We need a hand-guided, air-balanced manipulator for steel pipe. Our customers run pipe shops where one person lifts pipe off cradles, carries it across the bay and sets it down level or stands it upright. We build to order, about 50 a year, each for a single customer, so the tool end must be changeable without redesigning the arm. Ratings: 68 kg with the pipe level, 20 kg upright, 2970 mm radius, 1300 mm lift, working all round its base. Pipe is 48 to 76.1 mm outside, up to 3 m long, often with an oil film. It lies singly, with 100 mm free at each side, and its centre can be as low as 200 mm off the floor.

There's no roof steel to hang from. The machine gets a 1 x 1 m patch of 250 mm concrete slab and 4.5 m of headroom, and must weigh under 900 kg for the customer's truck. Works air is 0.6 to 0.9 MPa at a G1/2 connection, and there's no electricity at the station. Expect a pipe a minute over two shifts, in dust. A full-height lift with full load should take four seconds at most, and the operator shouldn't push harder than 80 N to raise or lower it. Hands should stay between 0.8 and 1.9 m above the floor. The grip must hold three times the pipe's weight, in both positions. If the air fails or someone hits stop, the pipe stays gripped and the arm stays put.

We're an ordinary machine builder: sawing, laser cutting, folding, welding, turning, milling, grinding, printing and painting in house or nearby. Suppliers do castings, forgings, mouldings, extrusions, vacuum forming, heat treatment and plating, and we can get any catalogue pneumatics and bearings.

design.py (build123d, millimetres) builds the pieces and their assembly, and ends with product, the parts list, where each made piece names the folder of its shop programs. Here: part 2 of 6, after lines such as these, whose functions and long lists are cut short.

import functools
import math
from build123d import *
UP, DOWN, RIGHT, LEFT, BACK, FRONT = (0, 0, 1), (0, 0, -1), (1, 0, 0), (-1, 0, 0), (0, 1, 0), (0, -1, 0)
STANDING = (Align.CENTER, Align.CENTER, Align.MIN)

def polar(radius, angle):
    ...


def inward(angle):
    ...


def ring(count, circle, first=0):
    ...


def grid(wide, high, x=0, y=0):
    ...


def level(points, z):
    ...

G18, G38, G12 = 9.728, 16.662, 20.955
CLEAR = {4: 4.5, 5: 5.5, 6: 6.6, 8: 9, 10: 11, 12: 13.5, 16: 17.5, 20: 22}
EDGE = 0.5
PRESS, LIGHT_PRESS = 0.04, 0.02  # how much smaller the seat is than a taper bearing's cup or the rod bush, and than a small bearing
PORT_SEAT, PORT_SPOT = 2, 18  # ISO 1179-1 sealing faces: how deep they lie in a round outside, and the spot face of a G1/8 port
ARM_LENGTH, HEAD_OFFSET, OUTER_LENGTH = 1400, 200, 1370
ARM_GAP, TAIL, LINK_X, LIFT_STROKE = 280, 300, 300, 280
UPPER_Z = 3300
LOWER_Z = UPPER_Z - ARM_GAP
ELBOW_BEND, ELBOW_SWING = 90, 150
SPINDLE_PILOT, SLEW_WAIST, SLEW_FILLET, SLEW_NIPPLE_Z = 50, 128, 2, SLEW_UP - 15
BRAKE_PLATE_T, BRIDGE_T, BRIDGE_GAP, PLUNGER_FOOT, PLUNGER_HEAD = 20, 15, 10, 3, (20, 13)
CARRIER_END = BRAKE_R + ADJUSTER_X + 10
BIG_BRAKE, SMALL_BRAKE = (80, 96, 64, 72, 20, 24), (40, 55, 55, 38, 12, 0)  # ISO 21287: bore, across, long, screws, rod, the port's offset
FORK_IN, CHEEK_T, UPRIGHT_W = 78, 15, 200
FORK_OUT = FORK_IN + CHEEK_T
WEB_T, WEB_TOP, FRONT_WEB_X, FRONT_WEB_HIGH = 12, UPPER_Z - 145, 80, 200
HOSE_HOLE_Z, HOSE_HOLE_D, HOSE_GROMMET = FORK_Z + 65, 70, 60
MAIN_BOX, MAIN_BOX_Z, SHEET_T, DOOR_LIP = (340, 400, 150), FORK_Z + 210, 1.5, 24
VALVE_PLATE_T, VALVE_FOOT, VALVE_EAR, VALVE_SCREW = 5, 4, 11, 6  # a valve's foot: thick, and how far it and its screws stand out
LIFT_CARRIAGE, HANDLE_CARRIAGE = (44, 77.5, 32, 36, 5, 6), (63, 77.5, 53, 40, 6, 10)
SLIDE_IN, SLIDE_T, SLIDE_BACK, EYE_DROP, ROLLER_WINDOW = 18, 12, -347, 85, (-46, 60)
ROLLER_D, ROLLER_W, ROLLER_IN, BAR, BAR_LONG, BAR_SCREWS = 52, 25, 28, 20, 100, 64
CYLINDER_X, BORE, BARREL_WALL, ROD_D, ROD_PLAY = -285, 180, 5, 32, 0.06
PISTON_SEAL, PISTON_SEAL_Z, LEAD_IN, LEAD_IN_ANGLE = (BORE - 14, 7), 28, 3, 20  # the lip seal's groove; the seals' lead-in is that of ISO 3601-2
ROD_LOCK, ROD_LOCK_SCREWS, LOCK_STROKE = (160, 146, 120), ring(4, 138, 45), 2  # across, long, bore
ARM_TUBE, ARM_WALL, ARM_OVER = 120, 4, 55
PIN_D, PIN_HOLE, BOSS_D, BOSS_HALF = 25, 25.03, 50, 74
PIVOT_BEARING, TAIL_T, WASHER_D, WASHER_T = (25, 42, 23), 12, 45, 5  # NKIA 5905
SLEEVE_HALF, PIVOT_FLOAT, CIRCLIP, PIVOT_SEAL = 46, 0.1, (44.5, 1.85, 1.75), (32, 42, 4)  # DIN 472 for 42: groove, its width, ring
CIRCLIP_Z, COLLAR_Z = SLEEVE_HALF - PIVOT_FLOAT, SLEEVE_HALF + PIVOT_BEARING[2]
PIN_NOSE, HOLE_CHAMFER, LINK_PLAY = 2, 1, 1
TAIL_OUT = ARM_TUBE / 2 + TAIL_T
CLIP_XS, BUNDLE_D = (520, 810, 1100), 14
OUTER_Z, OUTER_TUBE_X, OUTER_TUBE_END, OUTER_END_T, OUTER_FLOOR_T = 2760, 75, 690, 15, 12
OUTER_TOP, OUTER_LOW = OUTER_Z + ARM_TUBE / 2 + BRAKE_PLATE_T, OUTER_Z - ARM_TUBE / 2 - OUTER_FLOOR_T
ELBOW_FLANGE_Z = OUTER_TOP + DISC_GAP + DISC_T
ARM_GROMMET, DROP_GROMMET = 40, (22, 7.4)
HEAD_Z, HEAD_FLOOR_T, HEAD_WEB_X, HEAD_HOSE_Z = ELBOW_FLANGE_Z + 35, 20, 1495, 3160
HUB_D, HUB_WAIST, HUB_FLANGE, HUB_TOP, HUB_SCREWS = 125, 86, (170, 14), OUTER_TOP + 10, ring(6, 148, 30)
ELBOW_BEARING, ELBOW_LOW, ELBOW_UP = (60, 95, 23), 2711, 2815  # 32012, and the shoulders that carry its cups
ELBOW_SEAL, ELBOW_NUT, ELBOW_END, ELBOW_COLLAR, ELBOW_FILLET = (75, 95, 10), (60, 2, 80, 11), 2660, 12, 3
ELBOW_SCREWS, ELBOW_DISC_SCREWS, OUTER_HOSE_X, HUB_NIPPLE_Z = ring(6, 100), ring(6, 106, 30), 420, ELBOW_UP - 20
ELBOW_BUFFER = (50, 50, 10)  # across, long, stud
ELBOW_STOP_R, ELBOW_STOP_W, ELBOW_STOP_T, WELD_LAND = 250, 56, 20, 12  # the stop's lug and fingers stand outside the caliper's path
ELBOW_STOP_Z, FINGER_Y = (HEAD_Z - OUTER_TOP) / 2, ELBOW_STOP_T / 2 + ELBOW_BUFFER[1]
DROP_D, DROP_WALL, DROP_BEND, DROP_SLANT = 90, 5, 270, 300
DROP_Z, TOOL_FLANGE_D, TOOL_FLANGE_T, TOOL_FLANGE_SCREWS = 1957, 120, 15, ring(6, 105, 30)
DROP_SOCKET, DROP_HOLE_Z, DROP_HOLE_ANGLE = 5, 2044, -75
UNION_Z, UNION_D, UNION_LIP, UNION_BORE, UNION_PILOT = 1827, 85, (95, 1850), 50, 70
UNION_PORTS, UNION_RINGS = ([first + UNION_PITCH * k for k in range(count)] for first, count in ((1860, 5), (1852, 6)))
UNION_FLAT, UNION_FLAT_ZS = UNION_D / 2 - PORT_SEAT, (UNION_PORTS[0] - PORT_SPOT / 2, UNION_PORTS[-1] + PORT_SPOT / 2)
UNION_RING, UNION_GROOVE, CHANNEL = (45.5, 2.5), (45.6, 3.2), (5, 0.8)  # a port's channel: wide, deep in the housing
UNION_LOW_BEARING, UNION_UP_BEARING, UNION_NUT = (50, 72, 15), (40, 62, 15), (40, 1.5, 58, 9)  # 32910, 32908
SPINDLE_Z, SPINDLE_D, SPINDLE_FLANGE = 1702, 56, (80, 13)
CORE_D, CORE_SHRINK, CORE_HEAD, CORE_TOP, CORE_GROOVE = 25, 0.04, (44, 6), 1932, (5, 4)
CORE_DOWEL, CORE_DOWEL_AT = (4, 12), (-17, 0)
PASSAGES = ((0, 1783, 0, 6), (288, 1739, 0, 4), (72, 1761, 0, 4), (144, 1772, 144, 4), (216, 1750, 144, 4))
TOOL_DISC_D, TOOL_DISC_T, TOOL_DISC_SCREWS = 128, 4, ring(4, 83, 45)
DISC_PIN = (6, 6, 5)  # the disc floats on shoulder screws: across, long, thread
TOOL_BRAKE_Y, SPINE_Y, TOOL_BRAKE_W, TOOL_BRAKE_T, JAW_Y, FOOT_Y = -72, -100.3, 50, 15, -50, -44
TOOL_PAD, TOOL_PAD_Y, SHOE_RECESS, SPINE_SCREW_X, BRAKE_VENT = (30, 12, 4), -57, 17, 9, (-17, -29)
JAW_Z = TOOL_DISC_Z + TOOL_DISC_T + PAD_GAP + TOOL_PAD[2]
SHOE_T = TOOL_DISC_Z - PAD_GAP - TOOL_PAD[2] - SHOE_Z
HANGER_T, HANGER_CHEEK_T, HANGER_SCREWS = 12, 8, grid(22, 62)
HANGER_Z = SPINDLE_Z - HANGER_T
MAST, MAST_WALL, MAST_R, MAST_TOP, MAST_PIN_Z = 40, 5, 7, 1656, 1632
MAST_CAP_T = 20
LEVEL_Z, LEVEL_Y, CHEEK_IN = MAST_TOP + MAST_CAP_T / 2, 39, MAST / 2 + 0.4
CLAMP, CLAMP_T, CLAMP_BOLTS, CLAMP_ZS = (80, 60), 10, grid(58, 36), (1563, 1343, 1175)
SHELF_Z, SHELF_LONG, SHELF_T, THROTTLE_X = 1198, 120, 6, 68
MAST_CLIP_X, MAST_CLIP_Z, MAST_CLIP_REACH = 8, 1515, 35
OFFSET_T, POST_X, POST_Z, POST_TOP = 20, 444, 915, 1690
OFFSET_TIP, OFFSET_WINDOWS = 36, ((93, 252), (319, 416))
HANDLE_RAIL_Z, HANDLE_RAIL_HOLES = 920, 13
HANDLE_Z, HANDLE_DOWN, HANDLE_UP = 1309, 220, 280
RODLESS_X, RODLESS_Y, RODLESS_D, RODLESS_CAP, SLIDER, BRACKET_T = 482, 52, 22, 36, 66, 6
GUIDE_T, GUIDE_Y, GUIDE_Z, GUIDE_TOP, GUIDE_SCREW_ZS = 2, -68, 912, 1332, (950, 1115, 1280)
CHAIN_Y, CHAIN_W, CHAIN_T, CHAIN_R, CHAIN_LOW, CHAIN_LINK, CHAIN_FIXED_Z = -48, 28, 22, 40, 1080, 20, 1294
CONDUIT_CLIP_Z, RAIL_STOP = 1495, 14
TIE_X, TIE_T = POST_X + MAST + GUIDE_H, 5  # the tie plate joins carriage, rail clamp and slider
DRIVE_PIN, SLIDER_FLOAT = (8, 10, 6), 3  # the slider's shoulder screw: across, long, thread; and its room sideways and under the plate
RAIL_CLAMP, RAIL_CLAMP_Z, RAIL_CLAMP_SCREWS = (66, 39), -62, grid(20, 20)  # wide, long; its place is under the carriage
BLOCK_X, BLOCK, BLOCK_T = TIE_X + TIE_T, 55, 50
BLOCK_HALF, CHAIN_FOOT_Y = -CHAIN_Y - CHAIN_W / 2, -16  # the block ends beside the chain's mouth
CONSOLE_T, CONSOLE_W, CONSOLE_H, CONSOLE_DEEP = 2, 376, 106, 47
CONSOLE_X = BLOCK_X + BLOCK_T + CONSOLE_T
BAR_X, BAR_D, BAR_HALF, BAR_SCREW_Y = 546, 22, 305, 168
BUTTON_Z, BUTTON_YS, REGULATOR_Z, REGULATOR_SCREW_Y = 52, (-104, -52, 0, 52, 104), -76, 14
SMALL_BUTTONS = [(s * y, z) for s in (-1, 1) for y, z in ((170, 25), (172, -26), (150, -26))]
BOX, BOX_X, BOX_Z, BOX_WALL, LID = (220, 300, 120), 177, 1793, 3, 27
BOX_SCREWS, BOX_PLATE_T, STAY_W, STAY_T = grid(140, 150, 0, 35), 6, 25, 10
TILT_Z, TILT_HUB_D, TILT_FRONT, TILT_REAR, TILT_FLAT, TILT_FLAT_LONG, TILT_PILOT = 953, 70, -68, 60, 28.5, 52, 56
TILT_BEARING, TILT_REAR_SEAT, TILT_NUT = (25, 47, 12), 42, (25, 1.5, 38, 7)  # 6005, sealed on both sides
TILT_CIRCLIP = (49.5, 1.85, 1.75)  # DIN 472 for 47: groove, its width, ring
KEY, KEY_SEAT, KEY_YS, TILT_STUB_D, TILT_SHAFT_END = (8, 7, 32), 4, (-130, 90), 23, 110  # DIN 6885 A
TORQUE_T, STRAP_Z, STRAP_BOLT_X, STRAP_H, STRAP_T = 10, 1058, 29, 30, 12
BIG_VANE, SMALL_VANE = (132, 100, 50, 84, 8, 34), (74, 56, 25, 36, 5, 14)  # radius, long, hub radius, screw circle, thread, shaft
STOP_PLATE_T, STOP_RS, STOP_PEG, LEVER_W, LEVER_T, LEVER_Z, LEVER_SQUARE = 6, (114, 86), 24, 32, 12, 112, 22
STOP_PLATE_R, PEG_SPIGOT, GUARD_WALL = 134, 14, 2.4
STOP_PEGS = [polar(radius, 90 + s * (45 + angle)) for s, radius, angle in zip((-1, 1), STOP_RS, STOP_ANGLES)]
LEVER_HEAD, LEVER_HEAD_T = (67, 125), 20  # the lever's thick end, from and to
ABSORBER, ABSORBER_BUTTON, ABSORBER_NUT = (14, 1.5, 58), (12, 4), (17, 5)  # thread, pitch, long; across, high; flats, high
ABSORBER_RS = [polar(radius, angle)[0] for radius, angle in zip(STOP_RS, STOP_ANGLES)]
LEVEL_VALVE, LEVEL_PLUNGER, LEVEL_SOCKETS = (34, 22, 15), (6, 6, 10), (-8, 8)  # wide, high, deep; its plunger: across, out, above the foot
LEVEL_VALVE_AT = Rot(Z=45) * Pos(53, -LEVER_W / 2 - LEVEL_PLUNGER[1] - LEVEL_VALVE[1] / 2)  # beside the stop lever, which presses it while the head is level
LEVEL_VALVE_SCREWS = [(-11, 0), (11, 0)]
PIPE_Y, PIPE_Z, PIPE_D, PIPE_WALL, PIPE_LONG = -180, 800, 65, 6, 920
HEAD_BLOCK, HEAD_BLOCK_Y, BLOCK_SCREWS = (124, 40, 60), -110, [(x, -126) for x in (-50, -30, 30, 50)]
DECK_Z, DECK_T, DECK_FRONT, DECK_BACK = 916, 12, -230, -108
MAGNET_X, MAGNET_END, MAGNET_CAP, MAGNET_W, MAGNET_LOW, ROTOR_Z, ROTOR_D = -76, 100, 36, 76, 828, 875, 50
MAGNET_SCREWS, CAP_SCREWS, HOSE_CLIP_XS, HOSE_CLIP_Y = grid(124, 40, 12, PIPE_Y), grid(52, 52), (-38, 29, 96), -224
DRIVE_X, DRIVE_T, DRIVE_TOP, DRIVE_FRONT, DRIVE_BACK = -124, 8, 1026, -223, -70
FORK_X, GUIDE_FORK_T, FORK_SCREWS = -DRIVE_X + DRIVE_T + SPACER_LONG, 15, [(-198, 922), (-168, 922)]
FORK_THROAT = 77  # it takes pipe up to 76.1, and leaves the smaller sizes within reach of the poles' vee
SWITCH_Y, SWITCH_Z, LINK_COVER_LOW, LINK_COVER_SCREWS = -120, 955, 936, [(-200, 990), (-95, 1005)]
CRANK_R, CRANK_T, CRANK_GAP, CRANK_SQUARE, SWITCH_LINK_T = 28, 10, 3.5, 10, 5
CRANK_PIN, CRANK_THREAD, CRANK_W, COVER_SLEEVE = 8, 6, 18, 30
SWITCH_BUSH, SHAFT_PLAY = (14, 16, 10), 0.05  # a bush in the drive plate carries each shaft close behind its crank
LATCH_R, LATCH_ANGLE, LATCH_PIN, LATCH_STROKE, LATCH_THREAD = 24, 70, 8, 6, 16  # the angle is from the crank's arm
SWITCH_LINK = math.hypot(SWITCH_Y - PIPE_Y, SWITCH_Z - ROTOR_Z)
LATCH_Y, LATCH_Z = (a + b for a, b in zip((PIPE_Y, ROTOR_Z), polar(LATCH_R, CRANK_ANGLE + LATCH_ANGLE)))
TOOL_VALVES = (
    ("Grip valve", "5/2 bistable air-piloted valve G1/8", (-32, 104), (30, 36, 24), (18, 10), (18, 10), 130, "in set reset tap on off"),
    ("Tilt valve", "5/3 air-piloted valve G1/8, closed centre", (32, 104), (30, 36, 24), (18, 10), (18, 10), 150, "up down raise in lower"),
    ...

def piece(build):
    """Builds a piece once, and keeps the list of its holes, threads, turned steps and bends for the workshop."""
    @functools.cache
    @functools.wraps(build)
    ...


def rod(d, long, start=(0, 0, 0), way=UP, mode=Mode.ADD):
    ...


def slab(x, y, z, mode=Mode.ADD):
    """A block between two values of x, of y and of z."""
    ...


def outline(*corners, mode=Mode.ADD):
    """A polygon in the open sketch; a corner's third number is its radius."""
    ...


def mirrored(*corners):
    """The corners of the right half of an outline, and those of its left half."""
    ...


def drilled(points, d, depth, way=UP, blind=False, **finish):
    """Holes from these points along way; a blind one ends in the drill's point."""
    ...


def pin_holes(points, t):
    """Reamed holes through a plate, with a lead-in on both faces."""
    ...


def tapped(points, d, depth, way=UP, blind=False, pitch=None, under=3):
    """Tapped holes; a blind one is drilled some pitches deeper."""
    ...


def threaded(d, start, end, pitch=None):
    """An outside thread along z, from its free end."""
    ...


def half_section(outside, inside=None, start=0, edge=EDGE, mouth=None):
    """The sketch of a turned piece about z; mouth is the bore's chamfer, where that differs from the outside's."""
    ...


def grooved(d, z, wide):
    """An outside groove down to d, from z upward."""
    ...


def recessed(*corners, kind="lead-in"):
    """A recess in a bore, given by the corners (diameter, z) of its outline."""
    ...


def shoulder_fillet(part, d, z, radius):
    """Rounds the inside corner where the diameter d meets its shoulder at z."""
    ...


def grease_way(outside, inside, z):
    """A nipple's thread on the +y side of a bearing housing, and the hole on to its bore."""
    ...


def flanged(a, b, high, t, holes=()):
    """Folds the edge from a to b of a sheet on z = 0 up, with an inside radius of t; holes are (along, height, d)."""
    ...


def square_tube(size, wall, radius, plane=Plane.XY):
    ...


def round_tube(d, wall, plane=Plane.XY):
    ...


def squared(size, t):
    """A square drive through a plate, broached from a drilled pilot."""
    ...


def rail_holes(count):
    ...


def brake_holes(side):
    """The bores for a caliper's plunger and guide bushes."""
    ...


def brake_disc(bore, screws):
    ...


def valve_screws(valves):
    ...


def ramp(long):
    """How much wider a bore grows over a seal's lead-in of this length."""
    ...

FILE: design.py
# ---------------------------------------------------------------- parallelogram

@piece
def make_arm_tube():
    half = ARM_TUBE / 2
    with BuildPart() as p:
        extrude(square_tube(ARM_TUBE, ARM_WALL, 8, Plane.YZ.offset(-ARM_OVER)), ARM_LENGTH + 2 * ARM_OVER)
        for y, way in ((-half, BACK), (half, FRONT)):
            drilled([(x, y, 0) for x in (0, LINK_X, ARM_LENGTH)], BOSS_D, ARM_WALL, way, flat=True)
        tapped([(x, 22, half) for x in CLIP_XS], 4, ARM_WALL, DOWN)
    return p.part


@piece
def make_pivot_boss():
    """One bore, finished in one pass after welding, seats both bearings against circlips."""
    seat, (groove, wide, _) = PIVOT_BEARING[1] - LIGHT_PRESS, CIRCLIP
    with BuildPart() as p:
        revolve(half_section([(BOSS_D - 0.2, BOSS_HALF)], [(seat, BOSS_HALF)], start=-BOSS_HALF), Axis.Z)
        for z in (-CIRCLIP_Z + CIRCLIP[2], CIRCLIP_Z - CIRCLIP[2] + wide):
            recessed((groove, z - wide), (groove, z), kind="inner groove")
    return p.part


@piece
def make_pivot_collar():
    """It carries the end bolt's force from the cheek to the inner ring; its seal keeps it in the boss."""
    long = FORK_IN - COLLAR_Z
    with BuildPart() as p:
        revolve(half_section([(PIVOT_SEAL[0], long)], [(PIN_D + 0.1, long)]), Axis.Z)
    return p.part


@piece
def make_pivot_sleeve():
    """It stands between the inner rings, so that no clamping force passes through the balls."""
    with BuildPart() as p:
        revolve(half_section([(30, SLEEVE_HALF)], [(26, SLEEVE_HALF)], start=-SLEEVE_HALF, edge=0), Axis.Z)
    return p.part


@piece
def make_tail_plate():
    with BuildPart() as p:
        with BuildSketch():
            outline((-TAIL - 38, -30, 25), (-60, -50, 200), (215, -50, 10), (215, 0, 10), (110, 50, 60), (20, 50, 60), (-140, 112, 70), (-TAIL - 38, 25, 30))
        extrude(amount=TAIL_T)
        drilled([(0, 0)], BOSS_D + 0.5, TAIL_T)
        pin_holes([(-TAIL, 0)], TAIL_T)
    return p.part


@piece
def make_intermediate_link():
    """Its lower hole has play, so that it is clamped at whatever distance the arms keep."""
    with BuildPart() as p:
        with BuildSketch():
            SlotCenterToCenter(ARM_GAP, 80, rotation=90)
        extrude(amount=CHEEK_T)
        pin_holes([(0, ARM_GAP / 2)], CHEEK_T)
        drilled([(0, -ARM_GAP / 2)], PIN_D + LINK_PLAY, CHEEK_T)
    return p.part


def pin(half):
    """A ground shaft, 0.5 shorter at each end than what its end washers clamp."""
    half -= 0.5
    with BuildPart() as p:
        revolve(half_section([(PIN_D, half)], start=-half, edge=PIN_NOSE), Axis.Z)
        for z, way in ((-half, UP), (half, DOWN)):
            tapped([(0, 0, z)], 10, 17, way, blind=True)
    return p.part


@piece
def make_pivot_pin():
    return pin(FORK_OUT)


@piece
def make_roller_pin():
    return pin(TAIL_OUT)


@piece
def make_eye_pin():
    return pin(SLIDE_IN + SLIDE_T)


@piece
def make_end_washer():
    with BuildPart() as p:
        Cylinder(WASHER_D / 2, WASHER_T, align=STANDING)
        drilled([(0, 0)], CLEAR[10], WASHER_T)
    return p.part


def sleeve(long):
    with BuildPart() as p:
        extrude(round_tube(32, 3), long)
    return p.part


@piece
def make_inner_roller_sleeve():
    return sleeve(2 * ROLLER_IN)


@piece
def make_outer_roller_sleeve():
    return sleeve(ARM_TUBE / 2 - ROLLER_IN - ROLLER_W)


# ---------------------------------------------------------------- head, elbow and outer arm

@piece
def make_head_cheek():
    """The origin is the lower pivot."""
    low = HEAD_Z + HEAD_FLOOR_T - LOWER_Z
    with BuildPart() as p:
        with BuildSketch():
            outline((-55, low, 45), (290, low), (290, low + 70, 20), (125, ARM_GAP + 55, 35), (-55, ARM_GAP + 55, 50))
            outline((-20, 60, 25), (65, 60, 25), (65, ARM_GAP - 60, 25), (-20, ARM_GAP - 60, 25), mode=Mode.SUBTRACT)
            outline((135, low + 45, 20), (262, low + 45, 20), (135, 230, 12), mode=Mode.SUBTRACT)
        extrude(amount=CHEEK_T)
        pin_holes([(0, 0), (0, ARM_GAP)], CHEEK_T)
    return p.part


@piece
def make_head_web():
    with BuildPart() as p:
        slab((-FORK_IN, FORK_IN), (0, UPPER_Z + 30 - HEAD_Z - HEAD_FLOOR_T), (0, WEB_T))
        drilled([(0, HEAD_HOSE_Z - HEAD_Z - HEAD_FLOOR_T)], HOSE_GROMMET, WEB_T)
    return p.part


@piece
def make_head_floor():
    """Its nose carries the elbow's stop lug."""
    side, tip, half = FORK_OUT + 15, ELBOW_STOP_R + ELBOW_STOP_W / 2 + WELD_LAND, ELBOW_STOP_T / 2 + WELD_LAND
    with BuildPart() as p:
        with BuildSketch():
            outline((-115, -side, 15), (105, -side, 15), (105, -40, 20), (tip, -half, 10), (tip, half, 10), (105, 40, 20), (105, side, 15), (-115, side, 15))
        extrude(amount=HEAD_FLOOR_T)
        drilled([(0, 0)], SPINDLE_PILOT, HEAD_FLOOR_T, flat=True)
        drilled(ELBOW_SCREWS, CLEAR[12], HEAD_FLOOR_T)
    return p.part


@piece
def make_elbow_spindle():
    """The hose bundle runs down its bore."""
    seat, flange, top = ELBOW_BEARING[0], ELBOW_FLANGE_Z - ELBOW_END, HEAD_Z - ELBOW_END
    thread, shoulder = ELBOW_LOW - ELBOW_BEARING[2] - ELBOW_COLLAR - ELBOW_END, ELBOW_UP + ELBOW_BEARING[2] + ELBOW_COLLAR - ELBOW_END
    with BuildPart() as p:
        revolve(half_section([(seat - 0.1, thread), (seat, shoulder), (ELBOW_SEAL[0], flange), (130, top), (SPINDLE_PILOT - 0.2, top + 8)], [(25, top + 8)], edge=1), Axis.Z)
        shoulder_fillet(p, seat, shoulder, ELBOW_FILLET)
        grooved(seat - 3, thread - 3, 5)
        threaded(seat, 0, thread - 3, ELBOW_NUT[1])
        tapped(level(ELBOW_SCREWS, top), 12, 23, DOWN, blind=True)
        tapped(level(ELBOW_DISC_SCREWS, flange), 8, 15, blind=True)
    return p.part


@piece
def make_elbow_collar():
    """A seal runs on it, and its chamfer clears the spindle's fillet."""
    with BuildPart() as p:
        revolve(half_section([(ELBOW_SEAL[0], ELBOW_COLLAR)], [(ELBOW_BEARING[0] + 0.1, ELBOW_COLLAR)], mouth=ELBOW_FILLET), Axis.Z)
    return p.part


@piece
def make_elbow_disc():
    return brake_disc(ELBOW_SEAL[0] + 0.5, ELBOW_DISC_SCREWS)


@piece
def make_elbow_hub():
    seat, long = ELBOW_BEARING[1] - PRESS, HUB_TOP - OUTER_LOW
    with BuildPart() as p:
        revolve(half_section([(HUB_FLANGE[0], 0), (HUB_D - 0.5, long)], [(seat, ELBOW_LOW - OUTER_LOW), (HUB_WAIST, ELBOW_UP - OUTER_LOW), (seat, long)], start=-HUB_FLANGE[1], edge=1), Axis.Z)
        drilled(level(HUB_SCREWS, -HUB_FLANGE[1]), CLEAR[10], HUB_FLANGE[1])
        grease_way(HUB_D - 0.5, HUB_WAIST, HUB_NIPPLE_Z - OUTER_LOW)
    return p.part


@piece
def make_outer_arm_top():
    """It is welded to the tube with a mandrel through its hole and the floor's. Its forked tail carries the two stop fingers."""
    half, front, back = ELBOW_STOP_W / 2 + WELD_LAND, FINGER_Y - WELD_LAND, FINGER_Y + ELBOW_STOP_T + WELD_LAND
    tail = [(*tuple(Vector(ELBOW_STOP_R + x, y).rotate(Axis.Z, ELBOW_SWING))[:2], r) for x, y, r in ((-half, front, 30), (half, front, 10), (half, back, 10))]
    edge = [(300, 42, 10), (50, 92, 120), (-40, 92, 120), *tail]
    with BuildPart() as p:
        with BuildSketch():
            outline(*edge, (-CARRIER_END, 0, 30), *[(x, -y, r) for x, y, r in edge[::-1]])
        extrude(amount=BRAKE_PLATE_T)
        drilled([(0, 0)], HUB_D, BRAKE_PLATE_T)
        brake_holes(-1)
    return p.part


@piece
def make_outer_arm_floor():
    with BuildPart() as p:
        with BuildSketch():
            Circle(92)
            outline((20, -89), (300, -42, 10), (300, 42, 10), (20, 89))
        extrude(amount=OUTER_FLOOR_T)
        drilled([(0, 0)], HUB_D, OUTER_FLOOR_T)
        tapped(HUB_SCREWS, 10, OUTER_FLOOR_T)
    return p.part


@piece
def make_outer_arm_tube():
    with BuildPart() as p:
        extrude(square_tube(ARM_TUBE, ARM_WALL, 8, Plane.YZ.offset(OUTER_TUBE_X)), OUTER_TUBE_END - OUTER_TUBE_X)
        drilled([(OUTER_HOSE_X, 0, -ARM_TUBE / 2)], ARM_GROMMET, ARM_WALL, flat=True)
    return p.part


@piece
def make_outer_arm_end():
    with BuildPart() as p:
        with BuildSketch():
            RectangleRounded(ARM_TUBE + 12, ARM_TUBE + 12, 12)
        extrude(amount=OUTER_END_T)
        drilled([(0, 0)], DROP_D - 2 * DROP_WALL, OUTER_END_T)
    return p.part


def elbow_stop():
    """A plate that is welded all round its foot; the origin lies on the buffer's axis."""
    with BuildPart() as p:
        with BuildSketch():
            Circle(ELBOW_STOP_W / 2)
            Rectangle(ELBOW_STOP_W, ELBOW_STOP_Z, align=(Align.CENTER, Align.MAX))
        extrude(amount=ELBOW_STOP_T)
    return p.part


@piece
def make_stop_lug():
    return elbow_stop()


@piece
def make_stop_finger():
    """At the end of the swing it stands parallel to the lug, so that its buffer is pressed square."""
    with BuildPart() as p:
        add(elbow_stop())
        tapped([(0, 0)], ELBOW_BUFFER[2], ELBOW_STOP_T)
    return p.part


# ---------------------------------------------------------------- drop tube and tool swivel

DROP_CORNER = DROP_BEND + DROP_SLANT * math.sin(math.radians(45))
DROP_START = DROP_Z + TOOL_FLANGE_T - DROP_SOCKET
DROP_RISE, DROP_RUN = OUTER_Z - DROP_START - DROP_CORNER, OUTER_LENGTH - OUTER_TUBE_END - OUTER_END_T - DROP_CORNER


@piece
def make_drop_tube():
    # Two 45 degree bends lead from the upright end to the outer arm
    cut = DROP_BEND * math.tan(math.radians(22.5))
    high, out = DROP_RISE + DROP_CORNER, polar(1, DROP_HOLE_ANGLE)
    with BuildPart() as p:
        with BuildLine() as path:
            FilletPolyline((0, 0, 0), (0, 0, DROP_RISE + cut), (0, cut - DROP_CORNER, high), (0, -DROP_CORNER - DROP_RUN, high), radius=DROP_BEND)
        sweep(round_tube(DROP_D, DROP_WALL), path.wire())
        drilled([(*polar(DROP_D / 2, DROP_HOLE_ANGLE), DROP_HOLE_Z - DROP_START)], DROP_GROMMET[0], DROP_WALL + 2, (-out[0], -out[1], 0))
    return p.part


@piece
def make_tool_flange():
    with BuildPart() as p:
        revolve(half_section([(TOOL_FLANGE_D, TOOL_FLANGE_T)], [(UNION_PILOT, TOOL_FLANGE_T - DROP_SOCKET), (DROP_D + 1, TOOL_FLANGE_T)]), Axis.Z)
        tapped(TOOL_FLANGE_SCREWS, 8, TOOL_FLANGE_T)
    return p.part


UNION_FLANGE_T = 20


@piece
def make_union_housing():
    top = DROP_Z - UNION_Z
    low, up = UNION_LOW_BEARING[2], top - UNION_UP_BEARING[2]
    outside = [(UNION_LIP[0], UNION_LIP[1] - UNION_Z), (UNION_D, top - UNION_FLANGE_T), (TOOL_FLANGE_D, top), (UNION_PILOT - 0.1, top + 4)]
    inside = [(UNION_LOW_BEARING[1] - PRESS, low), (64, low + 2), (UNION_BORE, up - 2), (55, up), (UNION_UP_BEARING[1] - PRESS, top + 4)]
    with BuildPart() as p:
        revolve(half_section(outside, inside, edge=1), Axis.Z)
        # The O-rings enter by a ramp, and pass each port in a ramped channel without touching its edge
        recessed((UNION_BORE + ramp(LEAD_IN), low + 2), (UNION_BORE, low + 2 + LEAD_IN))
        half, slope = CHANNEL[0] / 2, 2 * CHANNEL[1] / ramp(1)
        for z in (port - UNION_Z for port in UNION_PORTS):
            recessed((UNION_BORE, z - half - slope), (UNION_BORE + 2 * CHANNEL[1], z - half), (UNION_BORE + 2 * CHANNEL[1], z + half), (UNION_BORE, z + half + slope), kind="inner groove")
        drilled(level(TOOL_FLANGE_SCREWS, top), CLEAR[8], UNION_FLANGE_T, DOWN)
        tapped(TOOL_DISC_SCREWS, DISC_PIN[2], 11, blind=True)
        slab((UNION_FLAT, UNION_D), (-UNION_D, UNION_D), [z - UNION_Z for z in UNION_FLAT_ZS], Mode.SUBTRACT)  # the elbows seal on this flat
        ports = [(UNION_FLAT, 0, z - UNION_Z) for z in UNION_PORTS]
        tapped(ports, G18, 8, LEFT, blind=True)
        drilled(ports, 4, UNION_FLAT - UNION_BORE / 2 + 1, LEFT)
    return p.part

@piece
def make_union_spindle():
    # Each ring groove between two O-rings feeds one groove of the core
    shoulder, nut = UNION_Z - SPINDLE_Z, DROP_Z - SPINDLE_Z
    outside = [(SPINDLE_FLANGE[0], SPINDLE_FLANGE[1]), (SPINDLE_D, shoulder), (UNION_BORE, shoulder + UNION_LOW_BEARING[2]), (UNION_BORE - 0.15, nut - 19), (UNION_NUT[0], nut), (UNION_NUT[0] - 0.1, nut + 12)]
    with BuildPart() as p:
        revolve(half_section(outside), Axis.Z)
        grooved(UNION_NUT[0] - 2.3, nut - 2, 3)
        threaded(UNION_NUT[0], nut + 12, nut + 1, UNION_NUT[1])
        for z in UNION_RINGS:
            grooved(UNION_GROOVE[0], z - SPINDLE_Z - UNION_GROOVE[1] / 2, UNION_GROOVE[1])
        drilled([(0, 0)], CORE_D, CORE_TOP - SPINDLE_Z + 3, blind=True, ream=True)
        drilled([(0, 0, nut + 12)], 4, nut + 12 - CORE_TOP + SPINDLE_Z, DOWN)  # it vents the bore as the core goes in
        drilled([CORE_DOWEL_AT], CORE_DOWEL[0] - LIGHT_PRESS, CORE_DOWEL[1] - CORE_HEAD[1] + 2, blind=True, ream=True)
        for z, (groove, outlet, side, _) in zip(UNION_PORTS, PASSAGES):
            grooved(44, z - SPINDLE_Z - CHANNEL[0] / 2, CHANNEL[0])
            drilled([(*polar(22, groove), z - SPINDLE_Z)], 4, 10.5, inward(groove))
            drilled([(*polar(SPINDLE_D / 2, side), outlet - SPINDLE_Z)], PORT_SPOT, PORT_SEAT, inward(side), flat=True, spot_face=True)
            port = [(*polar(SPINDLE_D / 2 - PORT_SEAT, side), outlet - SPINDLE_Z)]
            tapped(port, G18, 8, inward(side), blind=True)
            drilled(port, 4, (SPINDLE_D - CORE_D) / 2 - PORT_SEAT + 1, inward(side))
        tapped(HANGER_SCREWS, 8, SPINDLE_FLANGE[1])
    return p.part


@piece
def make_union_core():
    # Five milled grooves become passages when it is shrunk, frozen, into the warm spindle; its head stops it and a dowel clocks it
    long = CORE_TOP - SPINDLE_Z
    with BuildPart() as p:
        revolve(half_section([(CORE_HEAD[0], 0), (CORE_D + CORE_SHRINK, long)], start=-CORE_HEAD[1], edge=1), Axis.Z)
        drilled([(*CORE_DOWEL_AT, -CORE_HEAD[1])], CORE_DOWEL[0] + 0.1, CORE_HEAD[1])
        for z, (groove, outlet, side, _) in zip(UNION_PORTS, PASSAGES):
            floor = polar(CORE_D / 2 - CORE_GROOVE[1], groove)
            with BuildSketch(Plane((*floor, (z + outlet) / 2 - SPINDLE_Z), x_dir=UP, z_dir=-Vector(inward(groove)))):
                SlotCenterToCenter(z - outlet, CORE_GROOVE[0])
            extrude(amount=CORE_GROOVE[1] + 1, mode=Mode.SUBTRACT)
            if side != groove:
                drilled([(*polar(CORE_D / 2 + 1, side), outlet - SPINDLE_Z)], 4.5, CORE_D / 2 + 3, inward(side), blind=True)
                drilled([(*floor, outlet - SPINDLE_Z)], 4, CORE_D / 2 - CORE_GROOVE[1], inward(groove), blind=True)
    return p.part


@piece
def make_tool_disc():
    """The shoe lifts it against the jaw, so that both linings grip; its bore shields the lower bearing."""
    with BuildPart() as p:
        Cylinder(TOOL_DISC_D / 2, TOOL_DISC_T, align=STANDING)
        drilled([(0, 0)], SPINDLE_D + 2, TOOL_DISC_T)
        drilled(TOOL_DISC_SCREWS, DISC_PIN[0] + 0.4, TOOL_DISC_T)
        drilled(TOOL_FLANGE_SCREWS, 9, TOOL_DISC_T)  # for the driver
    return p.part


TOOL_BRAKE_SCREWS = grid(SMALL_BRAKE[3], SMALL_BRAKE[3], 0, TOOL_BRAKE_Y)
SPINE_SCREWS = [(s * SPINE_SCREW_X, z + TOOL_BRAKE_T / 2) for z in (0, JAW_Z - SPINDLE_Z) for s in (-1, 1)]


def brake_arm(tip, holes):
    with BuildPart() as p:
        with BuildSketch():
            outline(*mirrored((TOOL_BRAKE_W / 2, SPINE_Y), (TOOL_BRAKE_W / 2, tip, 4)))
        extrude(amount=TOOL_BRAKE_T)
        tapped([(x, SPINE_Y, z) for x, z in SPINE_SCREWS[:2]], 8, 17, BACK, blind=True)
        if holes:
            drilled(holes, CLEAR[6], TOOL_BRAKE_T)
    return p.part


@piece
def make_brake_foot():
    return brake_arm(FOOT_Y, TOOL_BRAKE_SCREWS)


@piece
def make_brake_jaw():
    return brake_arm(JAW_Y, None)


@piece
def make_brake_spine():
    with BuildPart() as p:
        with BuildSketch():
            RectangleRounded(TOOL_BRAKE_W, JAW_Z + TOOL_BRAKE_T - SPINDLE_Z, 12, align=(Align.CENTER, Align.MIN))
        extrude(amount=TOOL_BRAKE_T)
        drilled(SPINE_SCREWS, CLEAR[8], TOOL_BRAKE_T)
    return p.part


@piece
def make_brake_shoe():
    """It slides along the spine, which keeps it from turning."""
    back = SPINE_Y + 0.3 - TOOL_BRAKE_Y
    with BuildPart() as p:
        slab((-TOOL_BRAKE_W / 2, TOOL_BRAKE_W / 2), (back, back + TOOL_BRAKE_W), (0, SHOE_T))
        drilled([(0, 0, SHOE_T)], 14, SHOE_RECESS, DOWN, flat=True)
        drilled([(0, 0, SHOE_T)], CLEAR[8], SHOE_T, DOWN)
    return p.part


# ---------------------------------------------------------------- hanger, mast and handle frame

@piece
def make_hanger_plate():
    with BuildPart() as p:
        with BuildSketch():
            outline(*mirrored((35, -62, 8), (35, 58, 8)))
        extrude(amount=HANGER_T)
        drilled([(0, 0)], CORE_HEAD[0] + 0.3, HANGER_T)
        drilled(HANGER_SCREWS, CLEAR[8], HANGER_T)
        drilled(TOOL_BRAKE_SCREWS[1::2], CLEAR[6], HANGER_T)
    return p.part


@piece
def make_hanger_cheek():
    top = HANGER_Z - MAST_PIN_Z
    with BuildPart() as p:
        with BuildSketch():
            outline(*mirrored((17, -22, 14), (LEVEL_Y + HANGER_CHEEK_T, 14, 10), (LEVEL_Y + HANGER_CHEEK_T, top)))
        extrude(amount=HANGER_CHEEK_T)
        drilled([(0, 0)], 12.5, HANGER_CHEEK_T)
        tapped([(0, LEVEL_Z - MAST_PIN_Z)], 8, HANGER_CHEEK_T)
    return p.part


@piece
def make_levelling_plate():
    with BuildPart() as p:
        slab((-CHEEK_IN, CHEEK_IN), (-16, HANGER_Z - LEVEL_Z), (0, HANGER_CHEEK_T))
        tapped([(0, 0)], 8, HANGER_CHEEK_T)
    return p.part


MAST_Z = TILT_Z + TILT_FLAT


@piece
def make_mast():
    with BuildPart() as p:
        extrude(square_tube(MAST, MAST_WALL, MAST_R), MAST_TOP - MAST_Z)
        drilled([(-MAST / 2, 0, MAST_PIN_Z - MAST_Z)], 12.5, MAST, RIGHT)
        tapped([(MAST_CLIP_X, MAST / 2, MAST_CLIP_Z - MAST_Z)], 5, MAST_WALL, FRONT)
    return p.part


@piece
def make_mast_cap():
    # Solid steel for the four levelling screws to bear on
    with BuildPart() as p:
        with BuildSketch():
            RectangleRounded(MAST, MAST, MAST_R)
        extrude(amount=MAST_CAP_T)
    return p.part


@piece
def make_clamp_plate():
    with BuildPart() as p:
        with BuildSketch():
            RectangleRounded(*CLAMP, 6)
        extrude(amount=CLAMP_T)
        drilled(CLAMP_BOLTS, CLEAR[8], CLAMP_T)
    return p.part


@piece
def make_offset_arm():
    root, top = MAST / 2 + CLAMP_T, CLAMP[1] / 2

    def underside(x):
        return -top + (CLAMP[1] - OFFSET_TIP) * (x - root) / (POST_X - root)

    with BuildPart() as p:
        with BuildSketch():
            outline((root, -top), (POST_X, underside(POST_X)), (POST_X, top), (root, top))
            for a, b in OFFSET_WINDOWS:
                outline((a, underside(a) + 10, 3), (b, underside(b) + 10, 3), (b, top - 14, 3), (a, top - 14, 3), mode=Mode.SUBTRACT)
        extrude(amount=OFFSET_T)
    return p.part


@piece
def make_post():
    with BuildPart() as p:
        extrude(square_tube(MAST, MAST_WALL, MAST_R), POST_TOP - POST_Z)
        tapped([(MAST / 2, 0, HANDLE_RAIL_Z - POST_Z + z) for z in rail_holes(HANDLE_RAIL_HOLES)], 5, MAST_WALL, LEFT)
        tapped([(-MAST / 2, 0, z - POST_Z) for z in GUIDE_SCREW_ZS], 5, MAST_WALL, RIGHT)
        tapped([(8, -MAST / 2, CONDUIT_CLIP_Z - POST_Z)], 5, MAST_WALL, BACK)
    return p.part


@piece
def make_cylinder_bracket():
    """The origin is the rodless cylinder's axis; the slot lets its stud in from the side, and the notch lets the rail clamp pass."""
    foot, left = MAST / 2 - RODLESS_Y, POST_X + 8 - RODLESS_X
    with BuildPart() as p:
        with BuildSketch():
            outline((left, foot), (-4, foot), (-4, -15, 3), (15, -15, 4), (15, 14, 4), (-15, 14, 4), (left, -20, 8))
            with Locations((0, 10)):
                SlotCenterToCenter(20, 12.5, rotation=90, mode=Mode.SUBTRACT)
        extrude(amount=BRACKET_T)
    return p.part


STAY_Z = CLAMP_ZS[0] + CLAMP[1] / 2


@piece
def make_box_stay():
    with BuildPart() as p:
        with BuildSketch():
            outline((-STAY_W, 0), (0, 0), (0, BOX_Z + 70 - STAY_Z), (-STAY_W, BOX_Z + 45 - STAY_Z, 5))
        extrude(amount=STAY_T)
    return p.part


@piece
def make_box_plate():
    # An X of four arms behind the box
    x, low, high = BOX_SCREWS[3][0] + 12, BOX_SCREWS[0][1] - 12, BOX_SCREWS[3][1] + 12
    with BuildPart() as p:
        with BuildSketch():
            outline(*mirrored((0, low + 25), (x - 25, low, 6), (x, low, 6), (x, low + 25, 6), (35, (low + high) / 2, 30), (x, high - 25, 6), (x, high, 6), (x - 25, high, 6), (0, high - 25)))
        extrude(amount=BOX_PLATE_T)
        tapped(BOX_SCREWS, 6, BOX_PLATE_T)
    return p.part


@piece
def make_tool_valve_plate():
    # It carries the valves inside the box, and leaves the glands' corner free
    with BuildPart() as p:
        with BuildSketch():
            outline((-99, 126, 8), (-99, -126, 8), (5, -126, 8), (5, -82, 8), (99, -82, 8), (99, 126, 8))
        extrude(amount=VALVE_PLATE_T)
        drilled(BOX_SCREWS, CLEAR[6], VALVE_PLATE_T)
        tapped(valve_screws(TOOL_VALVES), 4, VALVE_PLATE_T)
    return p.part


THROTTLE_SCREWS = [(THROTTLE_X, -8), (THROTTLE_X, 8)]


@piece
def make_valve_shelf():
    root = MAST / 2 + CLAMP_T
    with BuildPart() as p:
        with BuildSketch():
            outline((root, -18), (root + SHELF_LONG, -18, 12), (root + SHELF_LONG, 18, 12), (root, 18))
        extrude(amount=SHELF_T)
        drilled(THROTTLE_SCREWS, CLEAR[4], SHELF_T)
    return p.part


CHAIN_SCREW_Z = CHAIN_FIXED_Z + CHAIN_LINK + 8


@piece
def make_chain_guide():
    """It lies on the post's back; its x is the product's y."""
    edge = GUIDE_Y + 2 * GUIDE_T
    with BuildPart() as p:
        slab((edge, MAST / 2 - MAST_R), (0, GUIDE_TOP - GUIDE_Z), (0, GUIDE_T))
        flanged((edge, GUIDE_TOP - GUIDE_Z), (edge, 0), 22, GUIDE_T)
        drilled([(0, z - GUIDE_Z) for z in GUIDE_SCREW_ZS] + [(CHAIN_Y, CHAIN_SCREW_Z - GUIDE_Z)], CLEAR[5], GUIDE_T)
    return p.part


# ---------------------------------------------------------------- console

CONSOLE_SCREWS = grid(*HANDLE_CARRIAGE[2:4])
CHAIN_X = POST_X + CHAIN_T / 2


@piece
def make_console():
    x, y = CONSOLE_W / 2 - 2 * CONSOLE_T, CONSOLE_H / 2
    bar = [(y - 1, CONSOLE_X - BAR_X, BAR_D + 0.8)]
    with BuildPart() as p:
        with BuildSketch():
            outline(*mirrored((34, -119, 30), (62, -39, 6), (132, -39, 5), (138, -y, 3), (x, -y), (x, y), (137, y, 6), (122, 81, 10), (56, 81, 10), (46, 71, 6)))
        extrude(amount=CONSOLE_T)
        flanged((x, 1 - y), (x, y - 1), CONSOLE_DEEP, CONSOLE_T, bar)
        flanged((-x, y - 1), (-x, 1 - y), CONSOLE_DEEP, CONSOLE_T, bar)
        drilled([(v, BUTTON_Z) for v in BUTTON_YS], 22.4, CONSOLE_T)  # IEC 60947-5-1 panel holes
        drilled(SMALL_BUTTONS, 8.4, CONSOLE_T)
        drilled(CONSOLE_SCREWS, CLEAR[6], CONSOLE_T)
        drilled([(s * BAR_SCREW_Y, 0) for s in (-1, 1)], CLEAR[5], CONSOLE_T)
        drilled([(s * REGULATOR_SCREW_Y, REGULATOR_Z) for s in (-1, 1)], CLEAR[4], CONSOLE_T)
    return p.part


CHAIN_END_X, CHAIN_END_Z = CHAIN_X + 2 * CHAIN_R, HANDLE_Z - BLOCK / 2 - CHAIN_LINK


@piece
def make_tie_plate():
    # Its x is the product's y. The slider's pin floats in the slot, so that the cylinder only lifts and the rail alone guides
    ear, low = RODLESS_Y + 18, RAIL_CLAMP_Z - 20
    with BuildPart() as p:
        with BuildSketch():
            outline((-BLOCK_HALF, BLOCK / 2, 3), (BLOCK_HALF, BLOCK / 2), (ear, 13, 6), (ear, -13, 6), (BLOCK_HALF, -BLOCK / 2), (20, low, 6), (-20, low, 6), (-BLOCK_HALF, -BLOCK / 2))
            with Locations((RODLESS_Y, 0)):
                SlotCenterToCenter(2 * SLIDER_FLOAT, DRIVE_PIN[0] + 0.2, mode=Mode.SUBTRACT)
        extrude(amount=TIE_T)
        drilled(CONSOLE_SCREWS + [(x, RAIL_CLAMP_Z + y) for x, y in RAIL_CLAMP_SCREWS], CLEAR[6], TIE_T)
    return p.part


@piece
def make_console_block():
    # Its x is the product's y, and it stands on the tie plate
    with BuildPart() as p:
        Box(2 * BLOCK_HALF, BLOCK, BLOCK_T, align=STANDING)
        drilled([(-BLOCK_HALF, 0, BAR_X - BLOCK_X)], BAR_D + 0.25, 2 * BLOCK_HALF, RIGHT)
        drilled(CONSOLE_SCREWS, CLEAR[6], BLOCK_T)
        tapped([(CHAIN_FOOT_Y, -BLOCK / 2, CHAIN_END_X - BLOCK_X)], 5, 10, BACK, blind=True)
    return p.part


@piece
def make_handlebar():
    with BuildPart() as p:
        Cylinder(BAR_D / 2, 2 * BAR_HALF)
        tapped([(BAR_D / 2, 0, s * BAR_SCREW_Y) for s in (-1, 1)], 5, BAR_D, LEFT)
    return p.part


# ---------------------------------------------------------------- tilt axis and magnet head

@piece
def make_tilt_hub():
    # One bore, finished in one pass after the mast is welded on, seats both bearings against circlips
    seat, (groove, wide, t) = TILT_BEARING[1] - LIGHT_PRESS, TILT_CIRCLIP
    with BuildPart() as p:
        revolve(half_section([(TILT_HUB_D, TILT_REAR), (TILT_PILOT - 0.8, TILT_REAR + 6)], [(seat, TILT_REAR + 6)], start=TILT_FRONT), Axis.Z)
        for z in (TILT_FRONT + TILT_BEARING[2] + t, TILT_REAR_SEAT - t + wide):
            recessed((groove, z - wide), (groove, z), kind="inner groove")
        slab((-TILT_HUB_D, TILT_HUB_D), (TILT_FLAT, TILT_HUB_D), (-TILT_FLAT_LONG / 2, TILT_FLAT_LONG / 2), Mode.SUBTRACT)
    return p.part


TILT_SHAFT_START = HEAD_BLOCK_Y - HEAD_BLOCK[1] + 0.5
TILT_NUT_Y = TILT_REAR_SEAT + TILT_BEARING[2]


@piece
def make_tilt_shaft():
    # Keyed to the head in front and to the actuator's vane behind
    d = TILT_BEARING[0]
    with BuildPart() as p:
        revolve(half_section([(d - 0.03, HEAD_BLOCK_Y), (32, TILT_FRONT), (d, TILT_NUT_Y), (d - 0.1, TILT_NUT_Y + 10), (TILT_STUB_D - 0.03, TILT_SHAFT_END)], start=TILT_SHAFT_START), Axis.Z)
        grooved(d - 2.3, TILT_NUT_Y - 2, 3)
        threaded(d, TILT_NUT_Y + 10, TILT_NUT_Y + 1, TILT_NUT[1])
        tapped([(0, 0, TILT_SHAFT_START)], 10, 17, blind=True)
        for y, across in zip(KEY_YS, (d, TILT_STUB_D)):
            with BuildSketch(Plane((0, across / 2 - KEY_SEAT, y), x_dir=UP, z_dir=BACK)):
                SlotOverall(KEY[2], KEY[0])
            extrude(amount=KEY_SEAT, mode=Mode.SUBTRACT)
    return p.part


STRAP_BOLTS = [(s * STRAP_BOLT_X, 0) for s in (-1, 1)]
BIG_VANE_SCREWS, SMALL_VANE_SCREWS = ring(4, BIG_VANE[3], 45), ring(4, SMALL_VANE[3], 45)


@piece
def make_torque_plate():
    # It holds the tilt actuator's case against the mast
    with BuildPart() as p:
        with BuildSketch():
            Circle(BIG_VANE[2] + 2)
            outline(*mirrored((42, 0), (42, STRAP_Z - TILT_Z + STRAP_H / 2, 8)))
        extrude(amount=TORQUE_T)
        drilled([(0, 0)], TILT_PILOT, TORQUE_T)
        drilled(BIG_VANE_SCREWS, CLEAR[8], TORQUE_T)
        tapped([(x, STRAP_Z - TILT_Z) for x, _ in STRAP_BOLTS], 8, TORQUE_T)
    return p.part


@piece
def make_torque_strap():
    with BuildPart() as p:
        with BuildSketch():
            RectangleRounded(CLAMP[0], STRAP_H, 4)
        extrude(amount=STRAP_T)
        drilled(STRAP_BOLTS, CLEAR[8], STRAP_T)
    return p.part


@piece
def make_torque_block():
    with BuildPart() as p:
        Box(CLAMP[0], STRAP_H, TILT_REAR - MAST / 2, align=STANDING)
        drilled(STRAP_BOLTS, CLEAR[8], TILT_REAR - MAST / 2)
    return p.part


def stop_fan(inset=0):
    """The outline of the stop plate and its guard."""
    apex = -76 + inset * math.sqrt(2)
    outline(*mirrored((0, apex, 53 - inset), (2 * STOP_PLATE_R, apex + 2 * STOP_PLATE_R)))
    Circle(STOP_PLATE_R - inset, mode=Mode.INTERSECT)


@piece
def make_stop_plate():
    with BuildPart() as p:
        with BuildSketch():
            stop_fan()
        extrude(amount=STOP_PLATE_T)
        drilled([(0, 0)], BIG_VANE[5] + 3, STOP_PLATE_T)
        drilled(BIG_VANE_SCREWS, CLEAR[8], STOP_PLATE_T)
        drilled(STOP_PEGS, PEG_SPIGOT + 0.3, STOP_PLATE_T)
        tapped([(LEVEL_VALVE_AT * Pos(screw)).position for screw in LEVEL_VALVE_SCREWS], 4, STOP_PLATE_T)
    return p.part


@piece
def make_stop_guard():
    # It keeps fingers from between the lever and its pegs; the level valve's tubes leave by two notches
    with BuildPart() as p:
        with BuildSketch():
            stop_fan(0.5)
        extrude(amount=STOP_PEG + GUARD_WALL)
        chamfer(p.faces().sort_by(Axis.Z)[-1].edges(), 1.5)
        with BuildSketch():
            stop_fan(0.5 + GUARD_WALL)
        extrude(amount=STOP_PEG, mode=Mode.SUBTRACT)
        drilled(level(STOP_PEGS, STOP_PEG), PEG_SPIGOT + 0.6, GUARD_WALL)
        with Locations(*[LEVEL_VALVE_AT * Pos(x, -LEVEL_VALVE[1]) for x in LEVEL_SOCKETS]):
            Box(7, LEVEL_VALVE[1], LEVEL_VALVE[2] - 3, align=STANDING, mode=Mode.SUBTRACT)
    return p.part


@piece
def make_stop_peg():
    # The tilt's end stop; its nose takes the force of the guard's screw
    with BuildPart() as p:
        revolve(half_section([(PEG_SPIGOT, 0), (STOP_PEG, STOP_PEG), (PEG_SPIGOT, STOP_PEG + GUARD_WALL)], start=2 - STOP_PLATE_T), Axis.Z)
        tapped([(0, 0, STOP_PEG + GUARD_WALL)], 6, 13, DOWN, blind=True)
    return p.part


LEVER_STEP = (LEVER_HEAD_T - LEVER_T) / 2


def lever_outline():
    with BuildSketch() as section:
        Circle(26)
        outline((0, -LEVER_W / 2), (LEVER_HEAD[1], -LEVER_W / 2, 4), (LEVER_HEAD[1], LEVER_W / 2, 4), (0, LEVER_W / 2))
    return section.sketch


@piece
def make_stop_lever():
    # It turns with the vane, between the pegs; its thick end holds a shock absorber for each, whose tail passes beside the other peg
    with BuildPart() as p:
        extrude(Plane.XY.offset(-LEVER_STEP) * lever_outline(), LEVER_HEAD_T)
        for z in (-LEVER_STEP, LEVER_T):
            slab((-LEVER_W, LEVER_HEAD[0]), (-LEVER_W, LEVER_W), (z, z + LEVER_STEP), Mode.SUBTRACT)
        squared(LEVER_SQUARE, LEVER_T)
        tapped([(x, -LEVER_W / 2, LEVER_T / 2) for x in ABSORBER_RS], ABSORBER[0], LEVER_W, BACK, pitch=ABSORBER[1])
    return p.part


KEYWAY_TO = TILT_BEARING[0] / 2 + 3.3


@piece
def make_head_block():
    """The origin is the tilt axis on its rear face; z points forward."""
    wide, long, high = HEAD_BLOCK
    low = DECK_Z + DECK_T - TILT_Z
    with BuildPart() as p:
        with BuildSketch():
            outline(*mirrored((wide / 2, low), (wide / 2, low + high, 28)))
        extrude(amount=long)
        drilled([(0, 0, long)], TILT_BEARING[0], long, DOWN, ream=True)
        slab((-KEY[0] / 2, KEY[0] / 2), (0, KEYWAY_TO), (0, long), Mode.SUBTRACT)
        tapped([(x, low, HEAD_BLOCK_Y - y) for x, y in BLOCK_SCREWS], 8, 16, BACK, blind=True)
    return p.part


@piece
def make_magnet_deck():
    with BuildPart() as p:
        slab((DRIVE_X, FORK_X), (DECK_FRONT, DECK_BACK), (0, DECK_T))
        drilled(MAGNET_SCREWS + BLOCK_SCREWS, CLEAR[8], DECK_T)
        tapped([(x, HOSE_CLIP_Y) for x in HOSE_CLIP_XS], 5, DECK_T)
        tapped([(FORK_X, y, z - DECK_Z) for y, z in FORK_SCREWS], 6, 13, LEFT, blind=True)
    return p.part


@piece
def make_drive_plate():
    """Its x is the product's y, its y the height over the deck's underside."""
    def up(points):
        return [(x, z - DECK_Z, *r) for x, z, *r in points]

    side = MAGNET_W / 2
    with BuildPart() as p:
        with BuildSketch():
            outline(*up([(DRIVE_FRONT, DRIVE_TOP, 3), (DRIVE_FRONT, 838, 5), (PIPE_Y + side, 838, 10), (DRIVE_BACK, DECK_Z, 10), (DRIVE_BACK, DRIVE_TOP, 3)]))
        extrude(amount=DRIVE_T)
        drilled(up([(PIPE_Y, ROTOR_Z), (SWITCH_Y, SWITCH_Z)]), SWITCH_BUSH[1] - LIGHT_PRESS, DRIVE_T, ream=True)
        drilled(up([(SWITCH_Y + x, SWITCH_Z + y) for x, y in SMALL_VANE_SCREWS]), CLEAR[5], DRIVE_T)
        tapped(up(FORK_SCREWS + LINK_COVER_SCREWS), 6, DRIVE_T)
        tapped(up([(LATCH_Y, LATCH_Z)]), LATCH_THREAD, DRIVE_T, pitch=1.5)
    return p.part


@piece
def make_switch_crank():
    # Two cranks and a link pass the actuator's quarter turn to the magnet; the latch rides on the sector and drops into its hole at ON
    rim = LATCH_R + 10
    with BuildPart() as p:
        with BuildSketch():
            outline((0, 0), *[polar(2 * rim, LATCH_ANGLE + angle) for angle in (-25, 45, 110)])
            Circle(rim, mode=Mode.INTERSECT)
            Circle(13)
            with Locations((CRANK_R / 2, 0)):
                SlotCenterToCenter(CRANK_R, CRANK_W)
        extrude(amount=CRANK_T)
        squared(CRANK_SQUARE, CRANK_T)
        tapped([(CRANK_R, 0)], CRANK_THREAD, CRANK_T)
        drilled([polar(LATCH_R, LATCH_ANGLE)], LATCH_PIN + 0.8, CRANK_T)
    return p.part


@piece
def make_switch_link():
    # Bronze, so that it runs on its pins without bushes
    with BuildPart() as p:
        with BuildSketch():
            with Locations((SWITCH_LINK / 2, 0)):
                SlotCenterToCenter(SWITCH_LINK, CRANK_W)
        extrude(amount=SWITCH_LINK_T)
        drilled([(0, 0), (SWITCH_LINK, 0)], CRANK_PIN, SWITCH_LINK_T, ream=True)
    return p.part


@piece
def make_link_cover():
    """Its x is the product's y, its y the height over its lower edge."""
    left, right, top = DRIVE_FRONT - 0.5 + SHEET_T, DRIVE_BACK + 0.5 - SHEET_T, DRIVE_TOP + 0.5 - SHEET_T - LINK_COVER_LOW
    deep = COVER_SLEEVE + DRIVE_T
    with BuildPart() as p:
        slab((left, right), (0, top), (0, SHEET_T))
        flanged((right - 1, top), (left + 1, top), deep, SHEET_T)
        flanged((right, 0), (right, top - 1), deep, SHEET_T)
        flanged((left, top - 1), (left, 0), deep, SHEET_T)
        drilled([(y, z - LINK_COVER_LOW) for y, z in LINK_COVER_SCREWS], CLEAR[6], SHEET_T)
    return p.part


@piece
def make_centring_fork():
    """An upright fence and a slanted finger lead the pipe under the poles; the origin is the pipe's axis."""
    fence, top = -FORK_THROAT / 2, DECK_Z + DECK_T + 2 - PIPE_Z
    lobe = (74, 8, 3), (-fence, 20, 3), (-fence, 2, 10), (92, -48, 4), (109, -33, 4)  # behind the pipe
    with BuildPart() as p:
        with BuildSketch():
            outline((fence - 17, -45, 3), (fence - 5, -45, 3), (fence, -25), (fence, 104, 8), (37, 104, 8), *lobe, (44, top, 8), (fence + 9, top, 8), (fence - 17, 78, 10))
        extrude(amount=GUIDE_FORK_T)
        drilled([(y - PIPE_Y, z - PIPE_Z) for y, z in FORK_SCREWS], CLEAR[6], GUIDE_FORK_T)
    return p.part


@piece
def make_pipe():
    with BuildPart() as p:
        extrude(round_tube(PIPE_D, PIPE_WALL), PIPE_LONG)
    return p.part


# ---------------------------------------------------------------- bought parts

CAP_HEAD = {4: (7, 3), 5: (8.5, 4), 6: (10, 5), 8: (13, 6), 10: (16, 8), 12: (18, 10), 16: (24, 14), 20: (30, 17)}  # across, key
BUTTON_HEAD = {4: (7.6, 2.2, 2.5), 5: (9.5, 2.75, 3), 6: (10.5, 3.3, 4), 8: (14, 4.4, 5)}  # across, high, key
HEXAGON = {5: (8, 3.5, 4.7), 8: (13, 5.3, 6.8), 10: (16, 6.4, 8.4), 12: (18, 7.5, 10.8), 16: (24, 10, 14.8), 20: (30, 12.5, 18)}  # flats, head, nut
WASHERS = {20: (21, 37, 3)}


def hexagon(flats, high, z=0, mode=Mode.ADD):
    with BuildSketch(Plane.XY.offset(z)) as section:
        RegularPolygon(flats / 2, 6, major_radius=False)
    extrude(section.sketch, high, mode=mode)

@piece
def make_fastener(name):
    """A screw, nut, washer, dowel or threaded rod by its standard's name."""
    standard, size = name.split()
    d, long = (*map(float, size.lstrip("M").split("x")), 0)[:2]
    with BuildPart() as p:
        if standard == "TAPPING":
            revolve(half_section([(d, 0), (8, 3.5)], start=0.8 * d - long, edge=0), Axis.Z)
            chamfer(p.edges().group_by(Axis.Z)[-1], 1.4)
            with Locations((0, 0, -long)):
                Cone(0.4, d / 2, 0.8 * d, align=STANDING)
            hexagon(2.5, 2, 1.6, Mode.SUBTRACT)
        elif long and standard != "ISO2338":
            rod(d, long, way=DOWN)
        if standard == "ISO4762":
            rod(CAP_HEAD[d][0], d)
            chamfer(p.edges().group_by(Axis.Z)[-1], d / 12)
            hexagon(CAP_HEAD[d][1], d, 0.45 * d, Mode.SUBTRACT)
        elif standard == "ISO7380":
            across, high, key = BUTTON_HEAD[d]
            rod(across, high)
            fillet(p.edges().group_by(Axis.Z)[-1], 0.8 * high)
            hexagon(key, high, 0.4 * high, Mode.SUBTRACT)
        elif standard == "ISO4017":
            hexagon(*HEXAGON[d][:2])
        elif standard in ("ISO4032", "ISO7040"):
            hexagon(HEXAGON[d][0], HEXAGON[d][2])
            if standard == "ISO7040":
                rod(0.9 * HEXAGON[d][0], 0.3 * d, (0, 0, HEXAGON[d][2]))
            rod(d, 2 * d, mode=Mode.SUBTRACT)
        elif standard == "ISO4035":
            hexagon(HEXAGON[d][0], d / 2)
            rod(d, d, mode=Mode.SUBTRACT)
        elif standard == "ISO2338":
            rod(d, long)
        elif standard == "ISO7089":
            rod(*WASHERS[d][1:])
            rod(WASHERS[d][0], d, mode=Mode.SUBTRACT)
    return p.part


@piece
def make_ring(bore, outside, wide):
    """A plain ring: bush, band, washer, sleeve or pad."""
    with BuildPart() as p:
        revolve(half_section([(outside, wide)], [(bore, wide)] if bore else None, edge=min(0.4, wide / 8, (outside - bore) / 8)), Axis.Z)
    return p.part


@piece
def make_bearing_ring(bore, outside, wide, inner, race, corner):
    """One ring of a rolling bearing, the inner with its rolling elements; race: where they part, below and above, as a share of the section."""
    low, high = (bore / 2 + (outside - bore) / 2 * share for share in race)
    with BuildPart() as p:
        with BuildSketch(Plane.XZ):
            if inner:
                Polygon((bore / 2 + EDGE, 0), (low, 0), (high, wide), (bore / 2 + corner, wide), (bore / 2, wide - corner), (bore / 2, EDGE), align=None)
            else:
                Polygon((low + 0.05, 0), (outside / 2 - EDGE, 0), (outside / 2, EDGE), (outside / 2, wide - EDGE), (outside / 2 - EDGE, wide), (high + 0.05, wide), align=None)
        revolve(axis=Axis.Z)
    return p.part


@piece
def make_lip_seal(bore, outside, wide):
    a, b, wall = bore / 2, outside / 2, min(1.6, wide / 4)
    with BuildPart() as p:
        with BuildSketch(Plane.XZ):
            Polygon((a - 0.28 * wall, wall), (a + wall, 0.6 * wall), (a + 1.1 * wall, wide - 1.25 * wall), (b - wall, wide - 1.25 * wall), (b - wall, 0), (b - 0.4, 0), (b, 0.6), (b, wide), (a + 0.4, wide), align=None)
        revolve(axis=Axis.Z)
    return p.part


@piece
def make_piston_seal():
    """A U-cup, open toward the air; only its thin lip touches the barrel."""
    a, b, wide = PISTON_SEAL[0] / 2, BORE / 2, PISTON_SEAL[1] - 0.5
    with BuildPart() as p:
        with BuildSketch(Plane.XZ):
            Polygon((a, 0), (b - 0.8, 0), (b + 0.2, wide - 0.8), (b - 1, wide - 0.5), (b - 2.5, 2.5), (a + 2.5, 2.5), (a + 1.5, wide), (a, wide), align=None)
        revolve(axis=Axis.Z)
    return p.part


@piece
def make_circlip(groove, t):
    with BuildPart() as p:
        with BuildSketch():
            Circle(groove / 2)
            Circle(groove / 2 - 4.1, mode=Mode.SUBTRACT)
            with Locations(*[polar(groove / 2 - 3.2, s * 20) for s in (-1, 1)]):
                Circle(3)
                Circle(1.25, mode=Mode.SUBTRACT)
            Rectangle(groove, 7, align=(Align.MIN, Align.CENTER), mode=Mode.SUBTRACT)
        extrude(amount=t)
    return p.part


@piece
def make_grease_nipple():
    with BuildPart() as p:
        rod(6, 5.5, way=DOWN)
        threaded(6, -5.5, 0)
        hexagon(7, 3)
        rod(4.5, 7)
        with Locations((0, 0, 7.5)):
            Sphere(3.25)
    return p.part


@piece
def make_stud_buffer(d, long, thread):
    with BuildPart() as p:
        rod(d, long)
        fillet(p.edges().group_by(Axis.Z)[-1], 2)
        rod(thread, 10, way=DOWN)
        threaded(thread, -10, 0)
    return p.part


@piece
def make_rod_lock():
    """Springs drive its piston down on a clamping cone round the rod, and air lifts it off."""
    across, long, bore = ROD_LOCK
    with BuildPart() as p:
        rod(across, long)
        chamfer(p.edges().filter_by(GeomType.CIRCLE), 1.5)
        rod(ROD_D + 1, long, mode=Mode.SUBTRACT)
        rod(bore, 30 + LOCK_STROKE, (0, 0, 30), mode=Mode.SUBTRACT)
        drilled(ROD_LOCK_SCREWS, CLEAR[10], long)
        rod(12, 14, (0, 2 - across / 2, 22), FRONT)
        rod(14, 14, (2 - across / 2, 0, 90), LEFT)
    return p.part
